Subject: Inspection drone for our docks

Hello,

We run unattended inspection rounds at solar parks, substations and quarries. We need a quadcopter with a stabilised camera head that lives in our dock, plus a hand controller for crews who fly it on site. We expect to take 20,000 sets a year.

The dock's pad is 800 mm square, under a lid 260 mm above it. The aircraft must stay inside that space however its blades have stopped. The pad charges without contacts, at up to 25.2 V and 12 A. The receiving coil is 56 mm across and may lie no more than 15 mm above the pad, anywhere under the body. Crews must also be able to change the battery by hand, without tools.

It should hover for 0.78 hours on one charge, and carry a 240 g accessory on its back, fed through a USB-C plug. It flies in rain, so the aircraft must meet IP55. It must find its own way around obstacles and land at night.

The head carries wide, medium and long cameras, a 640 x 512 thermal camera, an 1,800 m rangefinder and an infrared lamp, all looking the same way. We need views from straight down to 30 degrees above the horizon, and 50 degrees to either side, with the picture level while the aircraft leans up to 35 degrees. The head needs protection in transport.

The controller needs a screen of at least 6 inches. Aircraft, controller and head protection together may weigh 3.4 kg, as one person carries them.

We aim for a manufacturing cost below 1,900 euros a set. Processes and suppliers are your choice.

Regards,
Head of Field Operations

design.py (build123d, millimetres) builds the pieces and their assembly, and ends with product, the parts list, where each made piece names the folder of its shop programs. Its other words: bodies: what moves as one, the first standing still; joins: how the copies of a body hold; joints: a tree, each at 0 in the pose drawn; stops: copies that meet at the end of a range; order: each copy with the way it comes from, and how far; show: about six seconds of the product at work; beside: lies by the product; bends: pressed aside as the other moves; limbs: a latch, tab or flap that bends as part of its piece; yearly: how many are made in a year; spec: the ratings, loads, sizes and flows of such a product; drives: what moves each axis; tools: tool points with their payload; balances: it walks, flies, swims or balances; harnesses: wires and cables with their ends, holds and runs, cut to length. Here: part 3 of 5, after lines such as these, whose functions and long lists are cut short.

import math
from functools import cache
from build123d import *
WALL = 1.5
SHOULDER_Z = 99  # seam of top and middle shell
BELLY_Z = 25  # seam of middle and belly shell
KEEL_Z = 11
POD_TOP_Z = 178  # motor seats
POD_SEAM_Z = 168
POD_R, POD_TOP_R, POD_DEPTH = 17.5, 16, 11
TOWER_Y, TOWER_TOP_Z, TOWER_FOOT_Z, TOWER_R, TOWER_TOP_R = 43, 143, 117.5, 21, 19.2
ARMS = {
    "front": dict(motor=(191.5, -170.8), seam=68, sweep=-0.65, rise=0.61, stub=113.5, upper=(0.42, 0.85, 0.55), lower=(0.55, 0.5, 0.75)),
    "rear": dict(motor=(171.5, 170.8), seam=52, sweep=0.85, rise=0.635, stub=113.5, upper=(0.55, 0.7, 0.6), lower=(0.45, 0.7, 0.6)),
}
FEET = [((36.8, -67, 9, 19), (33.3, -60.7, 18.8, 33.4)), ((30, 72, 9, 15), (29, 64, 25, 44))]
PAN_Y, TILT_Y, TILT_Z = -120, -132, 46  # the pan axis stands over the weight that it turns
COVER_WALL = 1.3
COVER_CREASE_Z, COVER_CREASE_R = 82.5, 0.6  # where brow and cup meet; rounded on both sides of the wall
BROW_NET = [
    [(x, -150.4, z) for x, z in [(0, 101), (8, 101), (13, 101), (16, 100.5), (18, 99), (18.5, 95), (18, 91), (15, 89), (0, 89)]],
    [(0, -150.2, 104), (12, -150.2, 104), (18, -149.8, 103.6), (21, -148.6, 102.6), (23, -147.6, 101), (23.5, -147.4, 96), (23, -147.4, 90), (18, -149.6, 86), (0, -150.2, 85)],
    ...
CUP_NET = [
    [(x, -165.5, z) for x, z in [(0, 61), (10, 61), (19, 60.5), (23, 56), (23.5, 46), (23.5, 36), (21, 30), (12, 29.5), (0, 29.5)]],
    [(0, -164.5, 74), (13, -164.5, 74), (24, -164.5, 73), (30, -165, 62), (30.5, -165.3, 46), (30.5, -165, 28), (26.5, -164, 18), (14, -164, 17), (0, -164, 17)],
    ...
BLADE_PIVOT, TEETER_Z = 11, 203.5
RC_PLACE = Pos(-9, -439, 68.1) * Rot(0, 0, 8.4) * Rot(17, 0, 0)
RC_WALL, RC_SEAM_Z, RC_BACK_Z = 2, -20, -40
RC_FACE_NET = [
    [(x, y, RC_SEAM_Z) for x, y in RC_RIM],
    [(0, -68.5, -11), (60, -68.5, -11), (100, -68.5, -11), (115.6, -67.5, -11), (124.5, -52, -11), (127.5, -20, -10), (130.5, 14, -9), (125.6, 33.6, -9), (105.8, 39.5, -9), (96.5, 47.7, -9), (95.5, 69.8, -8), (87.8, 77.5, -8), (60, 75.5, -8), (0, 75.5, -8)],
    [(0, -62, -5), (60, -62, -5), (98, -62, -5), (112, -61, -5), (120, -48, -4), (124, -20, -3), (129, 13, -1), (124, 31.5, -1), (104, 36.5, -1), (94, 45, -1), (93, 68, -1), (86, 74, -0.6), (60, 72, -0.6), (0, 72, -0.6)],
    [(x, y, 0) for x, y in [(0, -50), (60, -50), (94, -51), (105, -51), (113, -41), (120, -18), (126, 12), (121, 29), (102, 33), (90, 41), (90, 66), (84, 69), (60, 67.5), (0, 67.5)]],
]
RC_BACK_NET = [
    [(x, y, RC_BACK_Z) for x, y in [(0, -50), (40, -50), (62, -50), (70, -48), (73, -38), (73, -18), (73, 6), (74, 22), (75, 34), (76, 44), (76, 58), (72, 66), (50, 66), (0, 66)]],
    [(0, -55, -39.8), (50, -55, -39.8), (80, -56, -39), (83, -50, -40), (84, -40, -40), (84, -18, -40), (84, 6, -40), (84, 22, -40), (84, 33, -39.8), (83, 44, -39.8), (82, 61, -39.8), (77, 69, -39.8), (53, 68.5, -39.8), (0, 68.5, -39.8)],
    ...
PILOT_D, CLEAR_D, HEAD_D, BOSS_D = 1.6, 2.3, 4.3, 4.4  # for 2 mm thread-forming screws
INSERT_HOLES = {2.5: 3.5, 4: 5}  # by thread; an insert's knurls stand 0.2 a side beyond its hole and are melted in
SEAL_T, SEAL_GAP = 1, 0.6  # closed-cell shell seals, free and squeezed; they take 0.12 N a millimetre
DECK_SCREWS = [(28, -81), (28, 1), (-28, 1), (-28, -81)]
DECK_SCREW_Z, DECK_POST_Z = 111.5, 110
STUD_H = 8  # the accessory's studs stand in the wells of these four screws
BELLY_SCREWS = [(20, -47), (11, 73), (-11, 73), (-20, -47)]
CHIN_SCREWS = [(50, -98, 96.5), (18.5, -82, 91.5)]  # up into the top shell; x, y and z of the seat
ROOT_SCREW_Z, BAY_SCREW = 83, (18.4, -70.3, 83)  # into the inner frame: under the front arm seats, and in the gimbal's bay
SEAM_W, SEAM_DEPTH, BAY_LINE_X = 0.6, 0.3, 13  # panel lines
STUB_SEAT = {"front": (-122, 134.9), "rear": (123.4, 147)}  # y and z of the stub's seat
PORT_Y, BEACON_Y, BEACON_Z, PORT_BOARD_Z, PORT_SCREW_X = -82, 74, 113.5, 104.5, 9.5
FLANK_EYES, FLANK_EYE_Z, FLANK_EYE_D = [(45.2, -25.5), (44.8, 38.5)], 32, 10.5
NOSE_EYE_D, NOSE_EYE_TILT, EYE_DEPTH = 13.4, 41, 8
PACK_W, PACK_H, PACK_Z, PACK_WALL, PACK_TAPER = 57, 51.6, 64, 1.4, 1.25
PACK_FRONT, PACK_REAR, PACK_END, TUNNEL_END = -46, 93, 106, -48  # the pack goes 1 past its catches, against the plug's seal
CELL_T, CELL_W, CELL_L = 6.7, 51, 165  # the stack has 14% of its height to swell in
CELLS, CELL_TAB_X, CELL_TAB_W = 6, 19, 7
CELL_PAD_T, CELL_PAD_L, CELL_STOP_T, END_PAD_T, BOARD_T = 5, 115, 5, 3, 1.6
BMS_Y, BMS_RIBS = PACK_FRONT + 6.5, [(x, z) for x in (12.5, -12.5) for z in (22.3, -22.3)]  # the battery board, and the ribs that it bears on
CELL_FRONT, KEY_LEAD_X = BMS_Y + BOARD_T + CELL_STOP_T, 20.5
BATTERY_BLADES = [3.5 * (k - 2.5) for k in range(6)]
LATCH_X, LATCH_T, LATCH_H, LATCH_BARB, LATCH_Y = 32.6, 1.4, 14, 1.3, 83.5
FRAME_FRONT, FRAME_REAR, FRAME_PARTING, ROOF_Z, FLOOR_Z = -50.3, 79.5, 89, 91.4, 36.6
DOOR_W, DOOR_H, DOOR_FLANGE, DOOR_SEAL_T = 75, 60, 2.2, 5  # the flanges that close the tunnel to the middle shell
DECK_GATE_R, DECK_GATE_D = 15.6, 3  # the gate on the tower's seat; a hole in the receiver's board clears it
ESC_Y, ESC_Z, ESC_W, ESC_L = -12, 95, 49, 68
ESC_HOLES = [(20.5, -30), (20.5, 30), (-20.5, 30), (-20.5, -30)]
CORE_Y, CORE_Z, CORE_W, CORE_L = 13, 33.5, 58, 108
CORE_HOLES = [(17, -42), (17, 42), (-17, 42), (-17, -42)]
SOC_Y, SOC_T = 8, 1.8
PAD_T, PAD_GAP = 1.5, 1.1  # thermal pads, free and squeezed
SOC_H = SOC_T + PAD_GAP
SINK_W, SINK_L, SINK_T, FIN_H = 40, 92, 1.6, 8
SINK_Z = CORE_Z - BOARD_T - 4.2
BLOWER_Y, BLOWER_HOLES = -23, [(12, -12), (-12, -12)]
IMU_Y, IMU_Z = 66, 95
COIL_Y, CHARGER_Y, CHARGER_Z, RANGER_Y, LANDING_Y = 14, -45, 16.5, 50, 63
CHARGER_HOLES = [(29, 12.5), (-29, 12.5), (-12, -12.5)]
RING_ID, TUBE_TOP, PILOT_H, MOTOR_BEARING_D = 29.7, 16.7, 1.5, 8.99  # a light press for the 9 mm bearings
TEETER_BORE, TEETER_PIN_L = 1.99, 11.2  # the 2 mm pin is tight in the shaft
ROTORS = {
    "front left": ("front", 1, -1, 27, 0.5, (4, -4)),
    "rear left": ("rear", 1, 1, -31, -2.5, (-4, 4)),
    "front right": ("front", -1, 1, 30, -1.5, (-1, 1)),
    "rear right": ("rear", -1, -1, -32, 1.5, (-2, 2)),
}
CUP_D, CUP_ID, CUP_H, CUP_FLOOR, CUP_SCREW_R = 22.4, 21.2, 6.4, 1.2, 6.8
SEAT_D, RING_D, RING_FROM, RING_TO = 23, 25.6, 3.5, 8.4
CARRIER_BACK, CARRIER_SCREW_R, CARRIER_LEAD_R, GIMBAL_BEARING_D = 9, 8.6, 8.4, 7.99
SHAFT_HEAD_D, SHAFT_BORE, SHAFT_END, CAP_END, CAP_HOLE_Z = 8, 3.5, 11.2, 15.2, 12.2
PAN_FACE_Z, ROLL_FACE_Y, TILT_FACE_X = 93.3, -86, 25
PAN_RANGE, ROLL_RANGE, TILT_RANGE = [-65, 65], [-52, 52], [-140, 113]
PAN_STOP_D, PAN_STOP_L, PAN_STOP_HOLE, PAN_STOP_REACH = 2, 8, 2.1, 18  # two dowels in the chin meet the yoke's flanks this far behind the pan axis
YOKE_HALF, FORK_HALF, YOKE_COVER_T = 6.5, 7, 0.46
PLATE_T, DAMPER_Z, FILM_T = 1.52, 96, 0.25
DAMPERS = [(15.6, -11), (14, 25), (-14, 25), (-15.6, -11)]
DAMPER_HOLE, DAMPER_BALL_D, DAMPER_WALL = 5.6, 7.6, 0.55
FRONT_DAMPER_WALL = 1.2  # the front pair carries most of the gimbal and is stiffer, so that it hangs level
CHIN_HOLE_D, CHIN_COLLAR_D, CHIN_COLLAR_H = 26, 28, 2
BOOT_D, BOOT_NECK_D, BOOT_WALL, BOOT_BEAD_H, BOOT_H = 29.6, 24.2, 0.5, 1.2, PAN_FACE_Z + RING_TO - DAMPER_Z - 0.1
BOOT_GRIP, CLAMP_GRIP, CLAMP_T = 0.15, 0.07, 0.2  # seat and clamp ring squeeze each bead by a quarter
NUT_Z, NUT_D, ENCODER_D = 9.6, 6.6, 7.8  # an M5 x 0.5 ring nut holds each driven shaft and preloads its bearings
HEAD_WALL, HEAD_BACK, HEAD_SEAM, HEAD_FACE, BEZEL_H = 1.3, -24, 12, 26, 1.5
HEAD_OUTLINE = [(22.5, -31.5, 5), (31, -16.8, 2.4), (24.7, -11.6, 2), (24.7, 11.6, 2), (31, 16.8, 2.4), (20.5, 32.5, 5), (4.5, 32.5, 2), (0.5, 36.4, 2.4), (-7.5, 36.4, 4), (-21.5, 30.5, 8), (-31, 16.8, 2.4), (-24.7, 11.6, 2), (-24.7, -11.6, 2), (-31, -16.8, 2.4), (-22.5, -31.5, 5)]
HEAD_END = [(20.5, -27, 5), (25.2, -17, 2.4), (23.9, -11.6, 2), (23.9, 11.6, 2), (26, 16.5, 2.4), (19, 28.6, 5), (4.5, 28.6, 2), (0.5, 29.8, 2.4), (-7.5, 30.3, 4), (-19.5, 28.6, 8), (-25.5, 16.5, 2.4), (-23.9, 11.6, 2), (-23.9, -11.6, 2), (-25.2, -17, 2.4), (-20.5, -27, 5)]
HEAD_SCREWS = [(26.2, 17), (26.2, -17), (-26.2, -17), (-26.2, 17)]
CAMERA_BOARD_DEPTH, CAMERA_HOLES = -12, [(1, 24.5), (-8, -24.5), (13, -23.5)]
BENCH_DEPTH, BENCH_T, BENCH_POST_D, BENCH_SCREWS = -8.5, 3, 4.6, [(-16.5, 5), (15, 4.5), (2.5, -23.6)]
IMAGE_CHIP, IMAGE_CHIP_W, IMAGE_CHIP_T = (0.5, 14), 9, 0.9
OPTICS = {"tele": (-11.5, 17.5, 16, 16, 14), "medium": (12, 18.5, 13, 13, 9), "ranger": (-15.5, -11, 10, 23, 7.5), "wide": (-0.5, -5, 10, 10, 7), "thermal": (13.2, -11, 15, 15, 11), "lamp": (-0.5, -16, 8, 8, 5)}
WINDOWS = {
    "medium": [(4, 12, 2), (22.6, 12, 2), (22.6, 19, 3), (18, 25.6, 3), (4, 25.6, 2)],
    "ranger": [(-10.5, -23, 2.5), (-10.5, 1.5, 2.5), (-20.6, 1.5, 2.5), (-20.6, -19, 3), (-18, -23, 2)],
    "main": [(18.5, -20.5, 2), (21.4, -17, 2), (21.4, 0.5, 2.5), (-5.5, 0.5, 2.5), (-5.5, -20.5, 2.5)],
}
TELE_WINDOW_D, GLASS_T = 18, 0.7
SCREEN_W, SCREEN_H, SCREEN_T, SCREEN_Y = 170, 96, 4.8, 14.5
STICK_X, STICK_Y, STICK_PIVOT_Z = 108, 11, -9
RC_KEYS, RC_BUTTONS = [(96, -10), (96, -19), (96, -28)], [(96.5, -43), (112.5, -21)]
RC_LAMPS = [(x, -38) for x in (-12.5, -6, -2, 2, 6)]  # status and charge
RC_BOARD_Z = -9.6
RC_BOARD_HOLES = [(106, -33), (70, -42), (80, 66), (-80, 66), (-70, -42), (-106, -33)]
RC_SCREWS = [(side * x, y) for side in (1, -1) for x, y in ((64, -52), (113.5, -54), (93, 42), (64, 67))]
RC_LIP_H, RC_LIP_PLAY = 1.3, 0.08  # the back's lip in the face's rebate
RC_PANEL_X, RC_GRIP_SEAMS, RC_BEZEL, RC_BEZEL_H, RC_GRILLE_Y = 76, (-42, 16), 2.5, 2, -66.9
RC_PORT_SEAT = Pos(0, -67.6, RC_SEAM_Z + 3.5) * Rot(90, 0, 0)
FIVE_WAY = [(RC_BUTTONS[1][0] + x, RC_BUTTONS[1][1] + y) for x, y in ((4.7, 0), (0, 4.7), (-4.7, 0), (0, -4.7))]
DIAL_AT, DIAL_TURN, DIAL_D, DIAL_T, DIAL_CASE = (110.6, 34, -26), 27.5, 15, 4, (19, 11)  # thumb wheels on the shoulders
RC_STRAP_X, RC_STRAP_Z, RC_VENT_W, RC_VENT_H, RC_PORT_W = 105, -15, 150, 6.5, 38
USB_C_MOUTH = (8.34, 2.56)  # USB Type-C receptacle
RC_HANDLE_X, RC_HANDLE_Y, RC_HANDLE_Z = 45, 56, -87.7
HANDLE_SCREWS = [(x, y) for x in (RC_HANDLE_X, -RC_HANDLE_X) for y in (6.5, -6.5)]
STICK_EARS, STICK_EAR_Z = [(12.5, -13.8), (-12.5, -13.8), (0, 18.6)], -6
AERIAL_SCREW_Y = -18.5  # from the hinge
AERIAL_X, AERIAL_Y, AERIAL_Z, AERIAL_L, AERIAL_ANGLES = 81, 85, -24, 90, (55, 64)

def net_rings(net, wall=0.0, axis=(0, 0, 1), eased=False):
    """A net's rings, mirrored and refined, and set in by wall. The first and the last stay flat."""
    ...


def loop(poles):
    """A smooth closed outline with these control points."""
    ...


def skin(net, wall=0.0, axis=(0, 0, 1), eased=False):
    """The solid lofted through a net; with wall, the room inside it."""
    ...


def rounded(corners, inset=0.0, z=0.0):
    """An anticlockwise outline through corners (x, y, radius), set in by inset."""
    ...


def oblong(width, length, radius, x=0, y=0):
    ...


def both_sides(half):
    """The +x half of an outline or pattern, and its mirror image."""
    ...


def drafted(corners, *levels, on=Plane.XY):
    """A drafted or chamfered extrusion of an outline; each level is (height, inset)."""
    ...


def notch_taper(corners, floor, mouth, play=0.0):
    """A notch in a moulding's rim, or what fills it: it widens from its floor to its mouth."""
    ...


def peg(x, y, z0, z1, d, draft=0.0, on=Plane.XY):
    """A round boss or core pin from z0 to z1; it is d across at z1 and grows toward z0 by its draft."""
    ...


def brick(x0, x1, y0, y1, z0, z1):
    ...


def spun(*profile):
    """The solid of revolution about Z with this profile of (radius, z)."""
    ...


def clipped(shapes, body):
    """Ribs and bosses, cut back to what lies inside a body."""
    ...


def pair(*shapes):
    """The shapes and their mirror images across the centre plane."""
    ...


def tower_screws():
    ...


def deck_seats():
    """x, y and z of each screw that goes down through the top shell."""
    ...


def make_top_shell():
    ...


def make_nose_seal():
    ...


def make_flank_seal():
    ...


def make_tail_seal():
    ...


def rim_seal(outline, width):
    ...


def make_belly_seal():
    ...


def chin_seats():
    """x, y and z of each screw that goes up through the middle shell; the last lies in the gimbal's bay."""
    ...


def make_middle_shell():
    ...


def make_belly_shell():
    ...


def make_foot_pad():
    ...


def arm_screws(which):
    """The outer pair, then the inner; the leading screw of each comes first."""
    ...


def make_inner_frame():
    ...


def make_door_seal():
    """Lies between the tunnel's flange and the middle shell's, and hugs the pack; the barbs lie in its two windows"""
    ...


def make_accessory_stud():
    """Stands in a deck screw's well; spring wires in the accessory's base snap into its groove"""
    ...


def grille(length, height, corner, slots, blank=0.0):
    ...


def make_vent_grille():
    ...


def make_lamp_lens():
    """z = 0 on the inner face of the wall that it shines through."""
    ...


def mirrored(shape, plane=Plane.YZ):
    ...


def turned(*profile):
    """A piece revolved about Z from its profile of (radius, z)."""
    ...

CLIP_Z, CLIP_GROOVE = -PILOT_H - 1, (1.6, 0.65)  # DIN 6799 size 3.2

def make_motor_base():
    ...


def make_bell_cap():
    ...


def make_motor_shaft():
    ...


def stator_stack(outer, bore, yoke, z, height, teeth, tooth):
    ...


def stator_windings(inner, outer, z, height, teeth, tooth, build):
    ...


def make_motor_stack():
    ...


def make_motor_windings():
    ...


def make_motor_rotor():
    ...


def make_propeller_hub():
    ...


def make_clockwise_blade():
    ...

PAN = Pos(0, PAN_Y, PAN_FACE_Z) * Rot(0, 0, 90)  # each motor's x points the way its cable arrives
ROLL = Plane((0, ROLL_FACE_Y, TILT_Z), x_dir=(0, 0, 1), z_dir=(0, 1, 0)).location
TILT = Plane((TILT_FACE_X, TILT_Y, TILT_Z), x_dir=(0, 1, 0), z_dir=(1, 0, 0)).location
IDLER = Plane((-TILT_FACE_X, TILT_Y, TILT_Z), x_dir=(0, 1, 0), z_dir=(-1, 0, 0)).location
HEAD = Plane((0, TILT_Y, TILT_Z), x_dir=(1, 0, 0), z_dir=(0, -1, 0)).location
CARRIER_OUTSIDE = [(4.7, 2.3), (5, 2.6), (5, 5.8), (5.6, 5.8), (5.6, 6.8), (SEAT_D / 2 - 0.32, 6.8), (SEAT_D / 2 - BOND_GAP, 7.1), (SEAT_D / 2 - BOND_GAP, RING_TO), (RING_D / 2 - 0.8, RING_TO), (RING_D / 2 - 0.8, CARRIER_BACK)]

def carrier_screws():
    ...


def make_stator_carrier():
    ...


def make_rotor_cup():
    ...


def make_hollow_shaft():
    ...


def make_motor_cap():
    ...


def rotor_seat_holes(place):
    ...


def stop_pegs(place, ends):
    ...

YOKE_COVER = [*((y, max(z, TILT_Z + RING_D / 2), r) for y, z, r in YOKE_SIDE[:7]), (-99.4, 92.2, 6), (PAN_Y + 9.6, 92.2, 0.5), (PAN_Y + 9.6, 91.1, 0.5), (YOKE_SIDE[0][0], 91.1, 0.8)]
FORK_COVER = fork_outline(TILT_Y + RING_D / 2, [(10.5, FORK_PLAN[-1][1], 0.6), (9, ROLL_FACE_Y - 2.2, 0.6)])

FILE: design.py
PLATE_OUTLINE = both_sides([(20.8, -16.2, 5), (20.8, -7, 3), (13, -2, 4), (13, 12.9, 6), (21.1, 26.9, 5), (12.1, 32.1, 5), (2.2, 15, 2.5)])


def plate_holes():
    """(x, y, diameter) in the damper plate: bearing, motor leads, screws and dampers."""
    return [(0, 0, 9.6), (0, -CARRIER_LEAD_R, 2.5), *((x, y, 1.8) for x, y in carrier_screws()), *((x, y, DAMPER_HOLE) for x, y in DAMPERS)]


def flat(outline, thickness, holes=()):
    """A flat piece: a rounded outline or a diameter, less holes (x, y, diameter)."""
    with BuildPart() as piece:
        with BuildSketch():
            if isinstance(outline, list):
                add(Face(rounded(outline)))
            else:
                Circle(outline / 2)
            for x, y, d in holes:
                with Locations((x, y)):
                    Circle(d / 2, mode=Mode.SUBTRACT)
        extrude(amount=thickness)
    return piece.part


def make_yoke_cover():
    return flat(YOKE_COVER, YOKE_COVER_T)


def make_fork_cover():
    return flat(FORK_COVER, YOKE_COVER_T)


def make_damper_plate():
    return flat(PLATE_OUTLINE, PLATE_T, plate_holes())


def gimbal_damper(neck, wall):
    """A hollow ball of Shore A 30 silicone with a bead at each end, closed below; neck is the thickness of the chin that it passes."""
    top, r, ball = PAN_FACE_Z + CARRIER_BACK - DAMPER_Z, DAMPER_HOLE / 2, DAMPER_BALL_D / 2
    bore, lip, flange = r - wall, r + 0.6, DAMPER_WALL
    with BuildPart() as damper:
        with BuildSketch(Plane.XZ):
            with BuildLine():
                Polyline((r, top - flange), (lip, top - flange), (lip, top), (r, top), (r, top + PLATE_T), (lip, top + PLATE_T), (r, top + 2.7), (bore, top + 2.7), (bore, top - flange))
                ThreePointArc((bore, top - flange), (ball - wall, top / 2), (bore, flange))
                Polyline((bore, flange), (bore, -neck - 0.5), (0, -neck - 0.5), (0, -neck - 1.2), (r, -neck - 1.2), (lip, -neck), (r, -neck), (r, 0), (lip, 0), (lip, flange), (r, flange))
                ThreePointArc((r, flange), (ball, top / 2), (r, top - flange))
            make_face()
        revolve()
    return damper.part


def make_chin_boot():
    """A soft cuff that closes the dry bay; its beads are clamped on the chin's collar and the pan motor's carrier. z = 0 on the chin"""
    top, skirt, cuff = BOOT_H, CHIN_COLLAR_D / 2 + 0.1, BOOT_NECK_D / 2
    foot, neck = (d / 2 - BOOT_GRIP for d in (CHIN_COLLAR_D, SEAT_D))
    outside = [(BOOT_D / 2, 0), (BOOT_D / 2, BOOT_BEAD_H), (skirt + BOOT_WALL, BOOT_BEAD_H), (skirt + BOOT_WALL - 0.1, top)]
    inside = [(neck, top), (neck, top - BOOT_BEAD_H), (cuff, top - BOOT_BEAD_H), (cuff, top - BOOT_WALL), (skirt - 0.1, top - BOOT_WALL), (skirt, BOOT_BEAD_H), (foot, BOOT_BEAD_H), (foot, 0)]
    return turned(*outside, *inside)


def make_pan_stop():
    with BuildPart() as dowel:
        add(peg(0, 0, 0, PAN_STOP_L, PAN_STOP_D))
        chamfer(dowel.edges().filter_by(GeomType.CIRCLE), 0.2)
    return dowel.part


def make_front_damper():
    return gimbal_damper(2.2, FRONT_DAMPER_WALL)


def make_rear_damper():
    return gimbal_damper(3.2, DAMPER_WALL)


def head_body(end, wall=0.0):
    """The front or rear half of the head, from the seam to that end; with wall, its room."""
    way = math.copysign(1, end)
    shoulder, draft = (HEAD_SEAM + 2.5, 0.1) if way > 0 else (-14, 0.75)
    return Solid.make_loft([rounded(HEAD_OUTLINE, wall, HEAD_SEAM), rounded(HEAD_OUTLINE, wall + draft, shoulder - way * wall / 3), rounded(HEAD_END, wall + 0.3 * (way < 0), end - way * wall)], ruled=True)


def head_seats():
    """The tilt motor's and the idler's place in the head's own coordinates."""
    return [HEAD.inverse() * place for place in (TILT, IDLER)]


def head_lug(x, y, width, start, end):
    """A drafted boss or notch round a case screw, which runs out to the side."""
    return drafted(oblong(8 + width, width, 0.45 * width, x + math.copysign(4, x), y), (start, 0), (end, -0.025 * abs(end - start)))


def head_rear_casting():
    fins = [(x, 33, 4.6) for x in (7.5, 12, 16.5)] + [((k - 3.5) * 4.7, -31.4, 2.8) for k in range(8)]
    with BuildPart() as case:
        add(head_body(HEAD_BACK))
        add([drafted(oblong(1.7, high, 0.6, x, y), (HEAD_SEAM, 0), (-10, 0.3)) for x, y, high in fins])
        add([place * peg(0, 0, -1.4, 0, CUP_D - 1.4, 10) for place in head_seats()])
        add(stop_pegs(head_seats()[1], TILT_RANGE))
        add(head_body(HEAD_BACK, HEAD_WALL), mode=Mode.SUBTRACT)
        add([head_lug(x, y, 5, HEAD_SEAM, HEAD_BACK) & head_body(HEAD_BACK, HEAD_WALL / 2) for x, y in HEAD_SCREWS])
        # posts for the optical bench, a pedestal for the image processor's heat, and stops for the seal
        add([peg(x, y, HEAD_BACK + 0.8, BENCH_DEPTH, BENCH_POST_D, 1.5) for x, y in BENCH_SCREWS])
        add(drafted(oblong(5.6, IMAGE_CHIP_W, 1, *IMAGE_CHIP), (HEAD_BACK + 0.8, -0.25), (CAMERA_BOARD_DEPTH - IMAGE_CHIP_T - PAD_GAP, 0)))
        add([peg(x, y, HEAD_SEAM, HEAD_SEAM + SEAL_GAP, 3.2, 3) for x, y in HEAD_SCREWS])
    return case.part


def make_head_rear_case():
    with BuildPart() as case:
        add(head_rear_casting())
        add([hole for place in head_seats() for hole in rotor_seat_holes(place)], mode=Mode.SUBTRACT)
        with Locations(*((x, y, HEAD_SEAM + SEAL_GAP) for x, y in HEAD_SCREWS)):
            Hole(0.8, 4.5)
        with Locations(*((x, y, BENCH_DEPTH) for x, y in BENCH_SCREWS)):
            Hole(1, 6.5)
    return case.part


def make_head_seal():
    return rim_seal(HEAD_OUTLINE, WALL)


def bench_casting():
    """All six optical units are aimed and bonded in its windows; it takes their heat to the case"""
    front = BENCH_DEPTH + BENCH_T
    with BuildPart() as bench:
        add(drafted(oblong(44.4, 55, 4.5), (BENCH_DEPTH, 0), (front, 0.1)))
        add([peg(x, y, BENCH_DEPTH, CAMERA_BOARD_DEPTH + 1, 3.8, 2) for x, y in CAMERA_HOLES])
        add([drafted(oblong(width, height, 1.5, x, y), (BENCH_DEPTH, -0.04), (front, -0.1)) for x, y, width, height, _ in OPTICS.values()], mode=Mode.SUBTRACT)
        add(drafted(oblong(13, 6.5, 2, -3, 4.7), (BENCH_DEPTH, 0), (front, -0.1)), mode=Mode.SUBTRACT)  # for the wires
    return bench.part


def make_optical_bench():
    with BuildPart() as bench:
        add(bench_casting())
        for places, d in ((BENCH_SCREWS, 2.2), (CAMERA_HOLES, 1.6)):
            with Locations(*((x, y, BENCH_DEPTH) for x, y in places)):
                Hole(d / 2, 4)
    return bench.part


def window_shape(name, *levels):
    """A window's outline as a drafted solid; each level is (depth, inset)."""
    if name != "tele":
        return drafted(WINDOWS[name], *levels)
    return Pos(*OPTICS[name][:2]) * spun((0, levels[0][0]), *((TELE_WINDOW_D / 2 - inset, z) for z, inset in levels), (0, levels[-1][0]))


def lens_centres(name):
    x, y, _, height, d = OPTICS[name]
    return [(x, y + shift, d) for shift in ((height / 4, -height / 4) if name == "ranger" else (0,))]


def head_front_casting():
    top = HEAD_FACE + BEZEL_H
    with BuildPart() as case:
        add(head_body(HEAD_FACE))
        add([window_shape(name, (HEAD_FACE - 0.6, -1.9 if name == "tele" else -1.25), (top, -0.9)) for name in ("tele", *WINDOWS)])
        add(head_body(HEAD_FACE, HEAD_WALL), mode=Mode.SUBTRACT)
        add([head_lug(x, y, 5.7, HEAD_SEAM, HEAD_FACE) & head_body(HEAD_FACE, HEAD_WALL / 2) for x, y in HEAD_SCREWS])
        add([window_shape(name, (top - GLASS_T - 0.2, -0.05), (top + 0.1, -0.12)) for name in ("tele", *WINDOWS)], mode=Mode.SUBTRACT)
        add([peg(x, y, HEAD_FACE - 3, top, d + 0.3, 3) for name in OPTICS for x, y, d in lens_centres(name)], mode=Mode.SUBTRACT)
        add([head_lug(x, y, 3.3, HEAD_SEAM + 2, top) for x, y in HEAD_SCREWS], mode=Mode.SUBTRACT)
        split(bisect_by=Plane.XY.offset(HEAD_SEAM + SEAL_GAP), keep=Keep.TOP)
    return case.part


def make_head_front_case():
    with BuildPart() as case:
        add(head_front_casting())
        with Locations(*((x, y, HEAD_SEAM + 2) for x, y in HEAD_SCREWS)):
            Hole(0.9, 2)
    return case.part


def make_window(name):
    seat = HEAD_FACE + BEZEL_H - GLASS_T - 0.2
    germanium = peg(*OPTICS["thermal"][:2], seat, seat + GLASS_T, OPTICS["thermal"][4] + 2.6)
    with BuildPart() as glass:
        add(germanium if name == "thermal" else window_shape(name, (seat, 0), (seat + GLASS_T, 0)))
        if name == "main":
            add(germanium, mode=Mode.SUBTRACT)
    return glass.part


def make_optical_unit(name):
    x, y, width, height, _ = OPTICS[name]
    with BuildPart() as unit:
        with BuildSketch(Plane.XY.offset(CAMERA_BOARD_DEPTH + 1)):
            with Locations((x, y)):
                RectangleRounded(width, height, 1.5)
        extrude(amount=24)
        for x, y, d in lens_centres(name):
            add(Pos(x, y) * spun((0, 12), (d / 2, 12), (d / 2, HEAD_FACE), (d / 2 - 0.8, HEAD_FACE), (d / 4, HEAD_FACE - 1), (0, HEAD_FACE - 0.6)))
    return unit.part


def cover_clips():
    """The jaws in the cover's sides that snap over the fork's rings."""
    return [peg(TILT_Y, TILT_Z, 27, 45, RING_D + 0.2, on=Plane.YZ), drafted(oblong(20, RING_D - 0.8, 0.5, TILT_Y + 10, TILT_Z), (27, 0), (45, 0), on=Plane.YZ)]


@cache
def cover_bodies(wall=0.0):
    return [skin(net, wall, axis=(0, 1, 0), eased=net is CUP_NET) for net in (BROW_NET, CUP_NET)]


def make_transport_cover():
    with BuildPart() as cover:
        add(cover_bodies())
        add(pair(peg(TILT_Y, TILT_Z, 32, 34.2, RING_D + 5, 40, on=Plane.YZ)))
        add(cover_bodies(COVER_WALL), mode=Mode.SUBTRACT)
        add(cover_rim(), mode=Mode.SUBTRACT)
        fillet([edge for edge in cover.edges() if all(abs(end.Z - COVER_CREASE_Z) < 2 for end in edge.vertices()) and edge.length > 20], COVER_CREASE_R)
        add(pair(*cover_clips()), mode=Mode.SUBTRACT)
    return cover.part


def cover_rim():
    """All that lies behind the transport cover's rim, which reaches furthest back over the nose cameras."""
    side = Face(Wire.make_polygon([(-80, -125, -30), (-80, -60, -30), (-80, -60, 150), (-80, -119, 150), (-80, -119, 98), (-80, -125, 88)]))
    return Solid.extrude(side, (160, 0, 0)).fuse(drafted(both_sides([(17, -129, 6), (30, -115, 1)]), (104, 0), (150, 0)))


# ======================================================================== Hand controller
@cache
def rc_face_body(wall=0.0):
    return skin(RC_FACE_NET, wall)


@cache
def rc_back_body(wall=0.0):
    return skin(RC_BACK_NET, wall, eased=True)


def rc_port_notch():
    return notch_taper(oblong(RC_PORT_W, 12, 0.5, 0, -67), RC_SEAM_Z + 7, RC_SEAM_Z - 1)


def rc_lip(inset, height, low=0.0):
    """The room inside the seam's outline, set in by inset; it reaches from low to height above the seam."""
    outline = loop([(p.X, p.Y, RC_SEAM_Z + low) for p in net_rings(RC_FACE_NET, inset)[0]])
    return Solid.extrude(Face(outline), (0, 0, height - low))


def rc_rebate():
    return rc_lip(RC_WALL / 2, RC_LIP_H + 0.2, -1)

def rc_panel_lines():
    return pair(drafted(oblong(SEAM_W + 0.1, 36, 0.3, RC_PANEL_X, -54), (RC_SEAM_Z, 0), (1, -0.2)).cut(rc_face_body(SEAM_DEPTH)))


@cache
def rc_face_moulding():
    ears = both_sides([(STICK_X + x, STICK_Y + y) for x, y in STICK_EARS])
    with BuildPart() as shell:
        add(rc_face_body())
        add(pair(drafted(oblong(29, 7, 2.5, 73, 69.5), (-12, -0.6), (1.2, 0.5))))  # shoulders ahead of the aerials
        add([*(peg(x, y, -1.5, 0.5, 12.6, 25) for x, y in both_sides(RC_BUTTONS)), peg(-99, 33, -1.5, 0.8, 6, 25)])
        add(rc_face_body(RC_WALL), mode=Mode.SUBTRACT)
        add(drafted(oblong(SCREEN_W + 3, SCREEN_H + 3, 3, 0, SCREEN_Y), (-1.5, 0), (-2.8, 0.1)))
        add([peg(x, y, -1.4, RC_BOARD_Z + BOARD_T, BOSS_D, 1) for x, y in RC_BOARD_HOLES])
        add(pair(*clipped([drafted(oblong(8, 7, 1, RC_STRAP_X, -66), (0, -0.3), (RC_SEAM_Z + 0.5, 0))], rc_face_body(RC_WALL / 2))))
        add(rc_rebate(), mode=Mode.SUBTRACT)
        add(clipped([peg(x, y, 0, RC_SEAM_Z + 1, BOSS_D, 0.6) for x, y in RC_SCREWS], rc_face_body(RC_WALL / 2)))
        add([peg(x, y, RC_SEAM_Z + 1, RC_SEAM_Z, BOSS_D) for x, y in RC_SCREWS])
        add([peg(x, y, -1.4, STICK_EAR_Z, BOSS_D, 1) for x, y in ears])
        add([peg(x, y, STICK_EAR_Z, -1.5, PILOT_D, 0.5) for x, y in ears], mode=Mode.SUBTRACT)
        add([peg(x, y, RC_BOARD_Z, -1.6, PILOT_D, 0.5) for x, y in RC_BOARD_HOLES], mode=Mode.SUBTRACT)
        add([peg(x, y, RC_SEAM_Z, RC_SEAM_Z + 9, PILOT_D - 0.1, 0.5) for x, y in RC_SCREWS], mode=Mode.SUBTRACT)
        add(rc_port_notch(), mode=Mode.SUBTRACT)
        with BuildSketch(Plane.XY.offset(-1.1)):
            with Locations((0, SCREEN_Y)):
                RectangleRounded(SCREEN_W + 0.3, SCREEN_H + 0.3, 2.1)
        extrude(amount=2, mode=Mode.SUBTRACT)
        with BuildSketch(Plane.XY.offset(1)):
            with Locations((0, SCREEN_Y)):
                RectangleRounded(SCREEN_W - 7, SCREEN_H - 5, 1)
            with Locations((STICK_X, STICK_Y), (-STICK_X, STICK_Y)):
                Circle(16.1)
            with Locations(*both_sides(RC_KEYS)):
                RectangleRounded(8.9, 7.2, 2)
            with Locations(*both_sides(RC_BUTTONS)):
                Circle(5.2)
            with Locations(*both_sides([(x, -43) for x in (33, 44, 55)])):  # microphone slots
                SlotOverall(8.5, 1.1)
            with Locations(*RC_LAMPS):
                Circle(0.7)
        extrude(amount=-4.6, mode=Mode.SUBTRACT)
        add(rc_panel_lines(), mode=Mode.SUBTRACT)
    return shell.part


def rc_strap_bushes():
    return [Pos(x, -67.9, RC_STRAP_Z) * Rot(90, 0, 0) for x in (RC_STRAP_X, -RC_STRAP_X)]


def make_controller_face():
    with BuildPart() as shell:
        add(rc_face_moulding())
        add([place * peg(0, 0, 2, -7, INSERT_HOLES[4]) for place in rc_strap_bushes()], mode=Mode.SUBTRACT)
    return shell.part


def dial_places():
    x, y, z = DIAL_AT
    return [Pos(side * x, y, z) * Rot(0, 0, -side * DIAL_TURN) for side in (1, -1)]


def rc_back_notches():
    top, (width, height) = RC_SEAM_Z + RC_LIP_H + 1, DIAL_CASE
    vent = notch_taper(oblong(RC_VENT_W, 12, 0.5, 0, -67), RC_SEAM_Z - RC_VENT_H, top, 0.05)
    dials = [place * Pos(0, 0, -DIAL_AT[2]) * notch_taper(oblong(width, 14, 0.5, 0, 2), RC_SEAM_Z - height, top, 0.05) for place in dial_places()]
    return [vent, *dials, *pair(notch_taper(oblong(8, 11, 0.5, AERIAL_X, 75.5), AERIAL_Z - 4, top, 0.05))]


def rc_wells():
    return [peg(x, y, RC_BACK_Z - 20, RC_SEAM_Z - WALL, HEAD_D, 0.8) for x, y in RC_SCREWS]


def make_controller_back():
    with BuildPart() as shell:
        add(rc_back_body())
        add(rc_back_body(RC_WALL), mode=Mode.SUBTRACT)
        add(rc_lip(RC_WALL / 2 + RC_LIP_PLAY, RC_LIP_H).cut(rc_lip(RC_WALL - 0.05, RC_LIP_H)))
        add(clipped([peg(x, y, RC_BACK_Z - 20, RC_SEAM_Z - 1, 6.8, 0.8) for x, y in RC_SCREWS], rc_back_body(RC_WALL / 2)))
        add([peg(x, y, RC_SEAM_Z - 1, RC_SEAM_Z, 6.8) for x, y in RC_SCREWS])
        for y in RC_GRIP_SEAMS:
            add(pair(drafted(oblong(55, SEAM_W + 0.1, 0.3, 111, y), (RC_SEAM_Z - 0.5, 0), (RC_BACK_Z - 22, -0.4)).cut(rc_back_body(SEAM_DEPTH))), mode=Mode.SUBTRACT)
        add(pair(peg(AERIAL_X, AERIAL_Y + AERIAL_SCREW_Y, RC_BACK_Z + 1.8, AERIAL_Z - 4, BOSS_D + 0.6, 2)))
        add(pair(peg(AERIAL_X, AERIAL_Y + AERIAL_SCREW_Y, AERIAL_Z - 4, AERIAL_Z - 12.5, PILOT_D - 0.1, 0.5)), mode=Mode.SUBTRACT)
        add([*rc_wells(), *rc_back_notches()], mode=Mode.SUBTRACT)
        add([peg(x, y, RC_SEAM_Z - 3, RC_SEAM_Z, CLEAR_D) for x, y in RC_SCREWS], mode=Mode.SUBTRACT)
        with BuildSketch(Plane.XY.offset(RC_BACK_Z - 1)):  # handle screws and air inlet
            with Locations(*((x, RC_HANDLE_Y + y) for x, y in HANDLE_SCREWS)):
                Circle(CLEAR_D / 2)
            with Locations((0, 30)):
                with GridLocations(4, 0, 7, 1):
                    SlotOverall(24, 2, rotation=90)
        extrude(amount=4, mode=Mode.SUBTRACT)
    return shell.part


def handle_moulding():
    """The bow that the controller is carried by and leans on"""
    out, inner = RC_HANDLE_X + 4, RC_HANDLE_X - 4
    bow = both_sides([(out - 4, RC_HANDLE_Z, 12), (out, RC_BACK_Z - 0.5, 0.4), (inner, RC_BACK_Z - 0.5, 0.4), (inner - 3.5, RC_HANDLE_Z + 8, 6)])
    with BuildPart() as handle:
        add(drafted(bow, (-2.2, 0.06), (0, 0), (2.2, 0.06), on=Plane.XZ))
        add(pair(drafted(oblong(6, 5, 0.6, RC_HANDLE_X, RC_BACK_Z - 2.5), (-9.5, 0.1), (0, 0), (9.5, 0.1), on=Plane.XZ)))
    return handle.part


def make_controller_handle():
    with BuildPart() as handle:
        add(handle_moulding())
        with Locations(*((x, y, RC_BACK_Z) for x, y in HANDLE_SCREWS)):
            Hole(PILOT_D / 2, 7)
    return handle.part


def keypad(knob, ways=()):
    """A silicone mat whose keys stand over the board's switches; knob is the height of its outer button, which rocks onto the switches at ways."""
    base = RC_BOARD_Z + BOARD_T
    with BuildPart() as mat:
        with BuildSketch(Plane.XY.offset(-4.2)):
            add(Face(rounded([(89.5, -50, 2), (102.5, -50, 2), (102.5, -28.5, 1), (119, -28.5, 4), (119, -14, 3), (102, -12, 1), (102, -5.6, 1), (89.5, -5.6, 1)])))
        extrude(amount=1)
        add([drafted(oblong(8.5, 6.8, 1.8, x, y), (-3.5, 0), (0.4, 0.05), (0.9, 0.5)) for x, y in RC_KEYS])
        add([Pos(x, y) * spun((0, -3.5), (5, -3.5), (4.95, top - 0.6), (4.3, top), (0, top)) for (x, y), top in zip(RC_BUTTONS, (1.1, knob))])
        add([peg(x, y, -4, base + 2.25, 2.6, 3) for x, y in RC_KEYS + RC_BUTTONS])
        for x, y in ways:
            add(peg(x, y, -4, base + 2.45, 1.8, 3))
        add([peg(x, y, -4, base, 2, 3) for x, y in ((91, -48), (101, -48.3), (91, -35.5), (91, -7.2), (100.5, -14.5), (116.5, -26), (116.5, -16))])
    return mat.part


def make_right_keypad():
    return keypad(4, FIVE_WAY)


def make_left_keypad():
    return mirrored(keypad(1.1))


STICK_OUTSIDE = [(3.4, 27), (4, 26.4), (4, 20), (2.6, 19), (2.6, 14)]
STICK_HOLE_Z, STICK_GROOVES, STICK_GROOVE = 20, (21.5, 23.2, 24.9), (0.4, 0.8)


def make_stick_end():
    """z = 0 at the stick's pivot."""
    with BuildPart() as end:
        add(turned((0, STICK_OUTSIDE[0][1]), *STICK_OUTSIDE, (1.5, 14), (1.5, STICK_HOLE_Z), (0, STICK_HOLE_Z)))
        add([tube(9, 2 * (STICK_OUTSIDE[1][0] - STICK_GROOVE[0]), z, z + STICK_GROOVE[1]) for z in STICK_GROOVES], mode=Mode.SUBTRACT)
    return end.part


def make_stick_module():
    with BuildPart() as module:
        add(drafted(oblong(27, 27, 4, 0, 2), (-22.7, 0), (-3.3, 0)))
        add(spun((0, -3.4), (16, -3.4), (16, 0.2), (15, 0.4), (11.5, -1.6), (0, -1.6)))
        with BuildSketch(Plane.XY.offset(STICK_EAR_Z)):
            for x, y in STICK_EARS:
                SlotCenterPoint((0.8 * x, 0.8 * y), (x, y), 4.6)
            with Locations(*STICK_EARS):
                Circle(CLEAR_D / 2, mode=Mode.SUBTRACT)
        extrude(amount=-1)
        with Locations((0, 0, STICK_PIVOT_Z)):
            Sphere(12.1, mode=Mode.SUBTRACT)
    return module.part


def make_stick_lever():
    with BuildPart() as lever:
        Sphere(12)
        add([peg(0, 0, 0, 14, 4.6), peg(0, 0, 0, 18, 3)])
    return lever.part


def make_dial_case():
    """Origin in the middle of its wheel; it faces +y."""
    (width, height), top = DIAL_CASE, RC_SEAM_Z - DIAL_AT[2]
    with BuildPart() as case:
        add([notch_taper(oblong(width, 14, 0.5), top - height, top) & brick(-width, width, -0.5, 2, -height, height), brick(-7, 7, -9.5, 0, top - height + 0.8, DIAL_T / 2 + 1)])
        Cylinder(DIAL_D / 2 + 0.3, DIAL_T + 0.2, mode=Mode.SUBTRACT)
        Cylinder(1.5, DIAL_T + 1)
    return case.part


def make_dial_wheel():
    with BuildPart() as wheel:
        with BuildSketch():
            Circle(DIAL_D / 2)
            Circle(1.53, mode=Mode.SUBTRACT)
            with PolarLocations(DIAL_D / 2, 24):
                Circle(0.45, mode=Mode.SUBTRACT)
        extrude(amount=DIAL_T / 2, both=True)
    return wheel.part


def make_screen():
    with BuildPart() as screen:
        with BuildSketch():
            RectangleRounded(SCREEN_W, SCREEN_H, 2)
        extrude(amount=-1.1)
        with BuildSketch():
            RectangleRounded(SCREEN_W - 8, SCREEN_H - 6, 1)
        extrude(amount=-SCREEN_T)
    return screen.part


SHIELD_OUTLINE, SHIELD_T = oblong(SCREEN_W - 10, SCREEN_H - 8, 3), 0.38


def make_screen_shield():
    """Stiffens the display and screens it from the radio"""
    return flat(SHIELD_OUTLINE, SHIELD_T)


def make_aerial_base():
    """Origin on the hinge, whose axis is x."""
    with BuildPart() as base:
        add(notch_taper(oblong(8, 40, 0.5), -4, 4) & brick(-8, 8, -15, -6.2, -4, 4))
        add([brick(-1.9, 1.9, -7, 0, -3, 3), brick(-4, 4, AERIAL_SCREW_Y - 3, -15, -4, -2)])
        add(peg(0, AERIAL_SCREW_Y, -5, 0, CLEAR_D), mode=Mode.SUBTRACT)
        Cylinder(3.6, 3.8, rotation=(0, 90, 0))
        Cylinder(1.5, 11, rotation=(0, 90, 0))
    return base.part


def make_aerial_blade():
    with BuildPart() as blade:
        add(drafted(oblong(11.6, 7.6, 2.4), (4, 0.8), (3, 0), (1 - AERIAL_L, 0.5), (-AERIAL_L, 1.3), on=Plane.XZ))
        add(brick(-2, 2, -5, 5, -5, 5), mode=Mode.SUBTRACT)
        Cylinder(1.53, 12, rotation=(0, 90, 0), mode=Mode.SUBTRACT)
    return blade.part


def make_controller_grille():
    return grille(RC_VENT_W, RC_VENT_H, 0.5, 32, blank=RC_PORT_W + 8)


def make_port_bezel():
    """The raised frame round the controller's port cover; its back follows the face and the grille."""
    port = oblong(RC_PORT_W, 7, 0.6)
    with BuildPart() as bezel:
        add(drafted(port, (-3.2, 0.1 - RC_BEZEL), (RC_BEZEL_H, -RC_BEZEL), (RC_BEZEL_H + 0.5, 0.5 - RC_BEZEL)))
        add(drafted(port, (-3.2, -0.3), (RC_BEZEL_H, -0.2), (RC_BEZEL_H + 0.5, -0.4)), mode=Mode.SUBTRACT)
        add([RC_PORT_SEAT.inverse() * body for body in (rc_face_body(), brick(-30, 30, RC_GRILLE_Y - WALL, 0, RC_BACK_Z, RC_SEAM_Z + 1))], mode=Mode.SUBTRACT)
    return bezel.part


def make_controller_port_cover():
    with BuildPart() as cover:
        with BuildSketch():
            RectangleRounded(RC_PORT_W, 7, 0.6)
        extrude(amount=1.5)
        with BuildSketch():  # a bung that is tight in the socket's mouth
            SlotOverall(*(size + 0.16 for size in USB_C_MOUTH))
            Rectangle(6.9, 0.9, mode=Mode.SUBTRACT)
        extrude(amount=-3)
    return cover.part


def make_charging_socket():
    """z = 0 on its face; the mouth is that of USB Type-C."""
    with BuildPart() as socket:
        with BuildSketch():
            RectangleRounded(RC_PORT_W - 0.05, 7, 0.6)
        extrude(amount=-14)
        with BuildSketch():
            SlotOverall(*USB_C_MOUTH)
            Rectangle(6.69, 0.7, mode=Mode.SUBTRACT)
        extrude(amount=-6.2, mode=Mode.SUBTRACT)
    return socket.part


# ======================================================================== Bare boards: outline, thickness, holes
def screw_holes(places, d=2.2):
    return [(x, y, d) for x, y in places]


RC_SINK_Y = 6
INLET_AT, INLET_PITCH, INLET_D = (-3.2, -31), 3, 2.2  # the battery lead's plated holes in the ESC board
CHARGE_AT, CHARGE_PITCH, CHARGE_D = (-13.8, -31), 3.8, 1.7  # and the charge lead's
INLET_HOLES = [(x + side * reach, y, d) for (x, y), reach, d in ((INLET_AT, 1.5 * INLET_PITCH, INLET_D), (CHARGE_AT, CHARGE_PITCH / 2, CHARGE_D)) for side in (1, -1)]
BOARDS = {
    "esc": (oblong(ESC_W, ESC_L, 2), BOARD_T, screw_holes(ESC_HOLES)),
    "core": (oblong(CORE_W, CORE_L, 3), BOARD_T, screw_holes(CORE_HOLES)),
    "imu": (oblong(20, 18, 2), 1.0, []),
    "rtk": (38, 1.0, [*screw_holes(tower_screws()), (0, -DECK_GATE_R, DECK_GATE_D + 1)]),
    "port": (oblong(25, 24, 2, 0, 4), 1.0, screw_holes([(PORT_SCREW_X, 0), (-PORT_SCREW_X, 0)])),
    "lamp": (12, 0.8, []),
    "beacon": (12, 0.8, []),
    "landing": (oblong(40, 12, 2), 0.8, []),
    "charger": (oblong(66, 32, 3), 1.0, screw_holes(CHARGER_HOLES) + screw_holes([(x, y - CHARGER_Y) for x, y in BELLY_SCREWS if y < 0], 8)),
    "battery": (oblong(50, 44, 2), BOARD_T, []),
    "pan": (oblong(41, 20.6, 3, 7.5, 0), 0.8, [(0, 0, 8.6), (-CARRIER_LEAD_R, 0, 2.4), *screw_holes(carrier_screws(), 1.8)]),
    "axis": (22.6, 0.8, [(0, 0, 9.5), *screw_holes(carrier_screws()[:2], 1.8)]),
    "camera": (oblong(42, 56, 6, 0, -0.3), 1.0, screw_holes(CAMERA_HOLES, 1.8) + screw_holes(BENCH_SCREWS, BENCH_POST_D + 1)),
    "controller": (both_sides([(86, -47.5, 1), (88, -52, 1), (108, -52, 4), (120, -30, 4), (120, -8, 2), (88, -4, 2), (88, 70, 3), (70, 70, 1), (70, 61, 1)]), BOARD_T,
                   screw_holes([*RC_BOARD_HOLES, *((x, RC_SINK_Y + y) for x, y in CORE_HOLES)])),
}
TAB_SLOT = (CELL_TAB_W + 0.8, 0.6)


def make_board(name):
    outline, thickness, holes = BOARDS[name]
    return flat(outline, thickness, holes + INLET_HOLES * (name == "esc"))


def make_battery_board():
    with BuildPart() as board:
        add(make_board("battery"))
        with BuildSketch():
            with GridLocations(2 * CELL_TAB_X, CELL_T, 2, CELLS):
                SlotOverall(*TAB_SLOT)
        extrude(amount=BOARD_T, mode=Mode.SUBTRACT)
    return board.part


def make_axis_insulator():
    """Film between a board's solder joints and the metal that it is screwed to."""
    outline, _, holes = BOARDS["axis"]
    return flat(outline, FILM_T, [*holes, (-CARRIER_LEAD_R, 0, 2.6)])


def make_pan_insulator():
    outline, _, holes = BOARDS["pan"]
    return flat(outline, FILM_T, holes)


def heat_sink_casting():
    """z = 0 on the back of its plate, which faces the board; the fins point to -z"""
    stand = CORE_Z - BOARD_T - SINK_Z
    with BuildPart() as sink:
        add(drafted(oblong(SINK_W, SINK_L, 3), (0, 0), (-SINK_T, 0.08)))
        add([drafted(oblong(1.7, 43, 0.8, (k - 4) * 4.3, 16), (-1, 0), (-SINK_T - FIN_H, 0.33)) for k in range(9)])
        add(drafted(oblong(16, 16, 1.5, 0, SOC_Y), (0, 0), (stand - SOC_H, 0.15)))
        add([peg(x, y, 0, stand, 4.6, 3) for x, y in CORE_HOLES])
        add([peg(x, BLOWER_Y + y, 0, 1.4, 4.6, 5) for x, y in BLOWER_HOLES])
    return sink.part


def make_heat_sink():
    with BuildPart() as sink:
        add(heat_sink_casting())
        with Locations(*CORE_HOLES):
            Cylinder(1.1, 12, mode=Mode.SUBTRACT)
        with Locations(*((x, BLOWER_Y + y) for x, y in BLOWER_HOLES)):
            Cylinder(1, 6, mode=Mode.SUBTRACT)
    return sink.part


# ======================================================================== Bought parts
def tube(outer, bore, z0, z1):
    return turned((bore / 2, z0), (outer / 2, z0), (outer / 2, z1), (bore / 2, z1))


def block(width, length, height, corner=0.5):
    return flat(oblong(width, length, corner), height)


def make_screw(d, length, head_d, head_h, point=0.2):
    with BuildPart() as screw:
        add(turned((0, -length), (d / 2 - min(point, 0.8), -length), (d / 2, point - length), (d / 2, 0), (head_d / 2, 0), (head_d / 2, head_h / 2), (head_d / 3, head_h), (0, head_h)))
        with BuildSketch(Plane.XY.offset(head_h)):
            RegularPolygon(0.38 * d, 6)
        extrude(amount=-0.7 * head_h, mode=Mode.SUBTRACT)
    return screw.part


def make_shoulder_screw(size, thread_l, d, length, head_d):
    """z = 0 where its shoulder seats; the thread points to +z."""
    with BuildPart() as screw:
        add(turned((0, thread_l), (size / 2, thread_l), (size / 2, 0), (d / 2, 0), (d / 2, -length), (head_d / 2, -length), (head_d / 2 - 0.3, -length - 1.2), (0, -length - 1.2)))
        with BuildSketch(Plane.XY.offset(-length - 1.2)):
            RegularPolygon(0.38 * size, 6)
        extrude(amount=size / 2, mode=Mode.SUBTRACT)
    return screw.part


def make_shaft_clip():
    with BuildPart() as clip:
        with BuildSketch():
            Circle(3.5)
            Circle(CLIP_GROOVE[0], mode=Mode.SUBTRACT)
            with Locations((2.5, 0)):
                Rectangle(5, 2.7, mode=Mode.SUBTRACT)
        extrude(amount=0.6)
    return clip.part


def flanged_outer_ring(outer, inner, width, flange_d, flange_t):
    """z = 0 under the flange; the ring reaches into its seat toward -z."""
    return turned((inner / 2, flange_t - width), (outer / 2, flange_t - width), (outer / 2, 0), (flange_d / 2, 0), (flange_d / 2, flange_t), (outer / 2 - 0.3, flange_t), (outer / 2 - 0.3, flange_t - 0.15), (inner / 2, flange_t - 0.15))


def make_fisheye(d):
    """z = 0 on its bezel; it looks along z."""
    with BuildPart() as camera:
        with BuildSketch(Plane.XZ):
            with BuildLine():
                Polyline((0, -6), (3.4, -6), (3.4, -3.8), (d / 2, -0.3 if d > 12 else -2.6), (d / 2, 0), (d / 2 - 1.2, 0.5), (d / 2 - 2, 0.2))
                RadiusArc((d / 2 - 2, 0.2), (0, 1.4), -0.8 * d)
                Line((0, 1.4), (0, -6))
            make_face()
        revolve()
        with Locations((0, 0, 1 - EYE_DEPTH)):
            Box(7, 7, 2)
    return camera.part


def make_blower():
    """It lies on z = 0, draws from +z and blows toward +y."""
    with BuildPart() as blower:
        with BuildSketch():
            RectangleRounded(30, 30, 3)
            with Locations(*BLOWER_HOLES):
                Circle(1.1, mode=Mode.SUBTRACT)
        extrude(amount=5)
        with BuildSketch(Plane.XY.offset(0.8)):
            Circle(11)
            Circle(5, mode=Mode.SUBTRACT)
            with PolarLocations(7.4, 13):
                Rectangle(6, 0.5, rotation=20, mode=Mode.SUBTRACT)
        extrude(amount=5, mode=Mode.SUBTRACT)
        add(brick(-10, 10, 10.5, 15, 0.8, 4.2), mode=Mode.SUBTRACT)
    return blower.part


def make_ground_ranger():
    with BuildPart() as ranger:
        with BuildSketch():
            RectangleRounded(17, 9, 1)
        extrude(amount=4)
        with BuildSketch():
            SlotOverall(14, 6)
        extrude(amount=-WALL)
    return ranger.part


def blade_contacts(play=0.0):
    """They stand above the middle, so that a pack that is upside down cannot make contact."""
    return [brick(x - 0.4, x + 0.4, TUNNEL_END - 0.5, PACK_FRONT + 5 + 4 * play, PACK_Z - 1 - play, PACK_Z + 3 + play) for x in BATTERY_BLADES]


def make_battery_plug():
    with BuildPart() as plug:
        add(drafted(oblong(24.1, 8.1, 1, 0, PACK_Z), (-TUNNEL_END, 0), (-FRAME_FRONT, 0), on=Plane.XZ))
        add(drafted(oblong(28, 12, 1, 0, PACK_Z), (-FRAME_FRONT, 0), (6 - FRAME_FRONT, 0), on=Plane.XZ))
        add(blade_contacts())
    return plug.part


def make_cell():
    """A pouch cell; its two nickel-faced tabs pass the battery board and are soldered on its open face."""
    with BuildPart() as cell:
        add(drafted(oblong(CELL_W, CELL_T, 2), (-CELL_FRONT, 0), (-CELL_FRONT - CELL_L, 0), on=Plane.XZ))
        add(pair(brick(CELL_TAB_X - CELL_TAB_W / 2, CELL_TAB_X + CELL_TAB_W / 2, BMS_Y - 1.5, CELL_FRONT, -0.15, 0.15)))
    return cell.part


def make_battery_socket():
    with BuildPart() as socket:
        add(drafted(oblong(24.1, 8.1, 1, 0, PACK_Z), (-PACK_FRONT, 0), (-BMS_Y, 0), on=Plane.XZ))
        add(blade_contacts(0.3), mode=Mode.SUBTRACT)
    return socket.part


def make_nut(d, flats, height):
    with BuildPart() as nut:
        with BuildSketch():
            RegularPolygon(flats / 2, 6, major_radius=False)
            Circle(d / 2, mode=Mode.SUBTRACT)
        extrude(amount=height)
    return nut.part


def make_shaft_nut():
    with BuildPart() as nut:
        add(tube(NUT_D, 5, NUT_Z, SHAFT_END))
        with Locations((0, 0, SHAFT_END)):
            Box(NUT_D + 1, 0.8, 0.8, mode=Mode.SUBTRACT)
    return nut.part


def make_boot_clamp(bead_d, width):
    return tube(bead_d + 2 * (CLAMP_T - CLAMP_GRIP), bead_d - 2 * CLAMP_GRIP, 0, width)


# ======================================================================== Places
FLIP = Rot(0, 180, 0)
SIDES = (1, -1)


def at_each(points, z, turn=Location(), shift=(0, 0)):
    return [Pos(x + shift[0], y + shift[1], z) * turn for x, y in points]


def pod_place(which, side):
    x, y = ARMS[which]["motor"]
    return Plane((side * x, y, POD_TOP_Z), x_dir=(side, ARMS[which]["sweep"], 0), z_dir=(0, 0, 1)).location


PODS = [pod_place(which, side) for which, side, *_ in ROTORS.values()]
BELLS = [Pos(pod.position) * Rot(0, 0, rotor[3]) for pod, rotor in zip(PODS, ROTORS.values())]
HUBS = [bell * Pos(0, 0, TEETER_Z - POD_TOP_Z) * Rot(0, -rotor[4], 0) for bell, rotor in zip(BELLS, ROTORS.values())]
TEETER_PINS = [bell * Pos(0, -TEETER_PIN_L / 2, TEETER_Z - POD_TOP_Z) * Rot(90, 0, 0) for bell in BELLS]
PIVOTS = [hub * Rot(0, 0, turn) * Pos(BLADE_PIVOT, 0, 0) for hub in HUBS for turn in (0, 180)]
BLADES = [(rotor[2], PIVOTS[2 * k + n] * Rot(0, 0, rotor[5][n])) for k, rotor in enumerate(ROTORS.values()) for n in (0, 1)]
STUBS = [Pos(side * ARMS[which]["stub"], *STUB_SEAT[which]) * Rot(0, 0, 90 - 90 * side) for which, side, *_ in ROTORS.values()]
ANTENNAS = [stub * Pos(0, 0, -2.3) for stub in STUBS]
ARM_SEATS = [(side * x, y) for which, side, *_ in ROTORS.values() for x, y in arm_screws(which)]
LAMPS = [*(pod * Pos(0, 0, POD_SEAM_Z - POD_DEPTH + WALL - POD_TOP_Z) * FLIP for pod in PODS), Pos(0, BEACON_Y, BEACON_Z - WALL) * Rot(0, 0, -90), Pos(0, LANDING_Y, KEEL_Z + WALL) * Rot(0, 0, 180) * FLIP]
FLANK_CAMERAS = [Pos(side * x, y, FLANK_EYE_Z) * Rot(0, side * 90, 0) for side in SIDES for x, y in FLANK_EYES]
GIMBAL_MOTORS = [TILT, ROLL, PAN]
GIMBAL_SEATS = [*GIMBAL_MOTORS, IDLER]
RC_SINK_Z = RC_BOARD_Z - (CORE_Z - BOARD_T - SINK_Z)
SINKS = [Pos(0, CORE_Y, SINK_Z), RC_PLACE * Pos(0, RC_SINK_Y, RC_SINK_Z) * Rot(0, 0, 180)]
STICKS = [RC_PLACE * Pos(side * STICK_X, STICK_Y, STICK_PIVOT_Z) for side in SIDES]
DIALS = [RC_PLACE * place for place in dial_places()]
AERIALS = [RC_PLACE * Pos(side * AERIAL_X, AERIAL_Y, AERIAL_Z) for side in SIDES]
RC_PORT = RC_PLACE * RC_PORT_SEAT
BOARD_AT = {
    "ESC board-1": Pos(0, ESC_Y, ESC_Z),
    "Core board-1": Pos(0, CORE_Y, CORE_Z) * FLIP,
    "IMU board-1": Pos(0, IMU_Y, IMU_Z),
    "RTK board-1": Pos(0, TOWER_Y, TOWER_FOOT_Z + 1) * FLIP,
    "Port board-1": Pos(0, PORT_Y, PORT_BOARD_Z),
    "Charger board-1": Pos(0, CHARGER_Y, CHARGER_Z),
    "Beacon board-1": LAMPS[4] * Pos(0, 0, -1.8),
    "Landing board-1": LAMPS[5] * Pos(0, 0, -1.8),
    "Battery board-1": Pos(0, BMS_Y + BOARD_T, PACK_Z) * Rot(90, 0, 0),
    "Pan board-1": PAN * Pos(0, 0, CARRIER_BACK + PLATE_T + FILM_T),
    "Axis board-1": TILT * Pos(0, 0, CARRIER_BACK + FILM_T),
    "Axis board-2": ROLL * Pos(0, 0, CARRIER_BACK + FILM_T),
    "Camera board-1": HEAD * Pos(0, 0, CAMERA_BOARD_DEPTH),
    "Controller board-1": RC_PLACE * Pos(0, 0, RC_BOARD_Z),
}

if __name__ == "__main__":
    screw = make_screw(2, 6, 3.8, 1.66, 1.6)
    long_screw = make_screw(2, 8, 3.8, 1.66, 1.6)
    short_screw = make_screw(2, 5, 3.8, 1.66, 1.6)
    micro_screw = make_screw(1.6, 3, 3, 0.5)
    long_micro_screw = make_screw(1.6, 4.5, 3, 0.5)
    button_screw = make_screw(2.5, 8, 4.7, 1.4)
    motor_screw = make_screw(2.5, 5, 4.7, 1.4)
    pan_screw = make_screw(2, 8, 4, 1.6)
    motor_base, bell_cap, motor_shaft = make_motor_base(), make_bell_cap(), make_motor_shaft()
    motor_stack, motor_windings, motor_rotor = make_motor_stack(), make_motor_windings(), make_motor_rotor()
    motor_bearings = [pod * seat for pod in PODS for seat in (Pos(0, 0, -PILOT_H) * FLIP, Pos(0, 0, TUBE_TOP))]
    gimbal_bearings = [place * seat for place in GIMBAL_SEATS for seat in (Pos(0, 0, CARRIER_OUTSIDE[0][1]) * FLIP, Pos(0, 0, CARRIER_BACK))][:7]
    hub, lens, lamp_board, heat_sink, blower = make_propeller_hub(), make_lamp_lens(), make_board("lamp"), make_heat_sink(), make_blower()
    carrier, rotor_cup, hollow_shaft, motor_cap = make_stator_carrier(), make_rotor_cup(), make_hollow_shaft(), make_motor_cap()
    gimbal_stack, gimbal_windings = stator_stack(19, 10, 11.6, 2.8, 3, 12, 1.3), stator_windings(5.95, 8.6, 2.8, 3, 12, 1.3, 0.8)
    clockwise_blade, flank_seal, vent_grille, flank_camera = make_clockwise_blade(), make_flank_seal(), make_vent_grille(), make_fisheye(FLANK_EYE_D)

    assembly = Compound(children=[
        Pos() * make_inner_frame(),  # Inner frame-1
        Pos() * make_middle_shell(),  # Middle shell-1
        Pos() * make_top_shell(),  # Top shell-1
        Pos() * make_belly_shell(),  # Belly shell-1
        Pos(0, 0, SHOULDER_Z) * make_nose_seal(),  # Nose seal-1
        *[Pos(0, 0, SHOULDER_Z) * turn * flank_seal for turn in (Location(), FLIP)],  # Flank seal
        Pos(0, 0, SHOULDER_Z) * make_tail_seal(),  # Tail seal-1
        Pos(0, 0, BELLY_Z - SEAL_T / 2) * make_belly_seal(),  # Belly seal-1
        *[place * make_foot_pad() for place in at_each(both_sides([sole[:2] for sole, _ in FEET]), 0)],  # Foot pad
        *[Pos(x, y, DECK_SCREW_Z) * make_accessory_stud() for x, y in DECK_SCREWS],  # Accessory stud
        *[Pos(x, y, DECK_SCREW_Z + STUD_H) * make_screw(2, 16, 3.8, 1.66, 1.6) for x, y in DECK_SCREWS],  # Stud screw
        *[Pos(seat) * long_screw for seat in deck_seats()[len(DECK_SCREWS):]],  # Deck screw
        *[Pos(seat) * FLIP * long_screw for seat in both_sides(CHIN_SCREWS)],  # Chin screw
        *[Pos(seat) * FLIP * long_screw for seat in both_sides(chin_seats()[:1])],  # Root screw
        *[Pos(seat) * Rot(90, 0, 0) * screw for seat in both_sides([BAY_SCREW])],  # Bay screw
        Pos(0, (FRAME_REAR + LATCH_Y + DOOR_SEAL_T) / 2, PACK_Z) * Rot(90, 0, 0) * make_door_seal(),  # Door seal-1
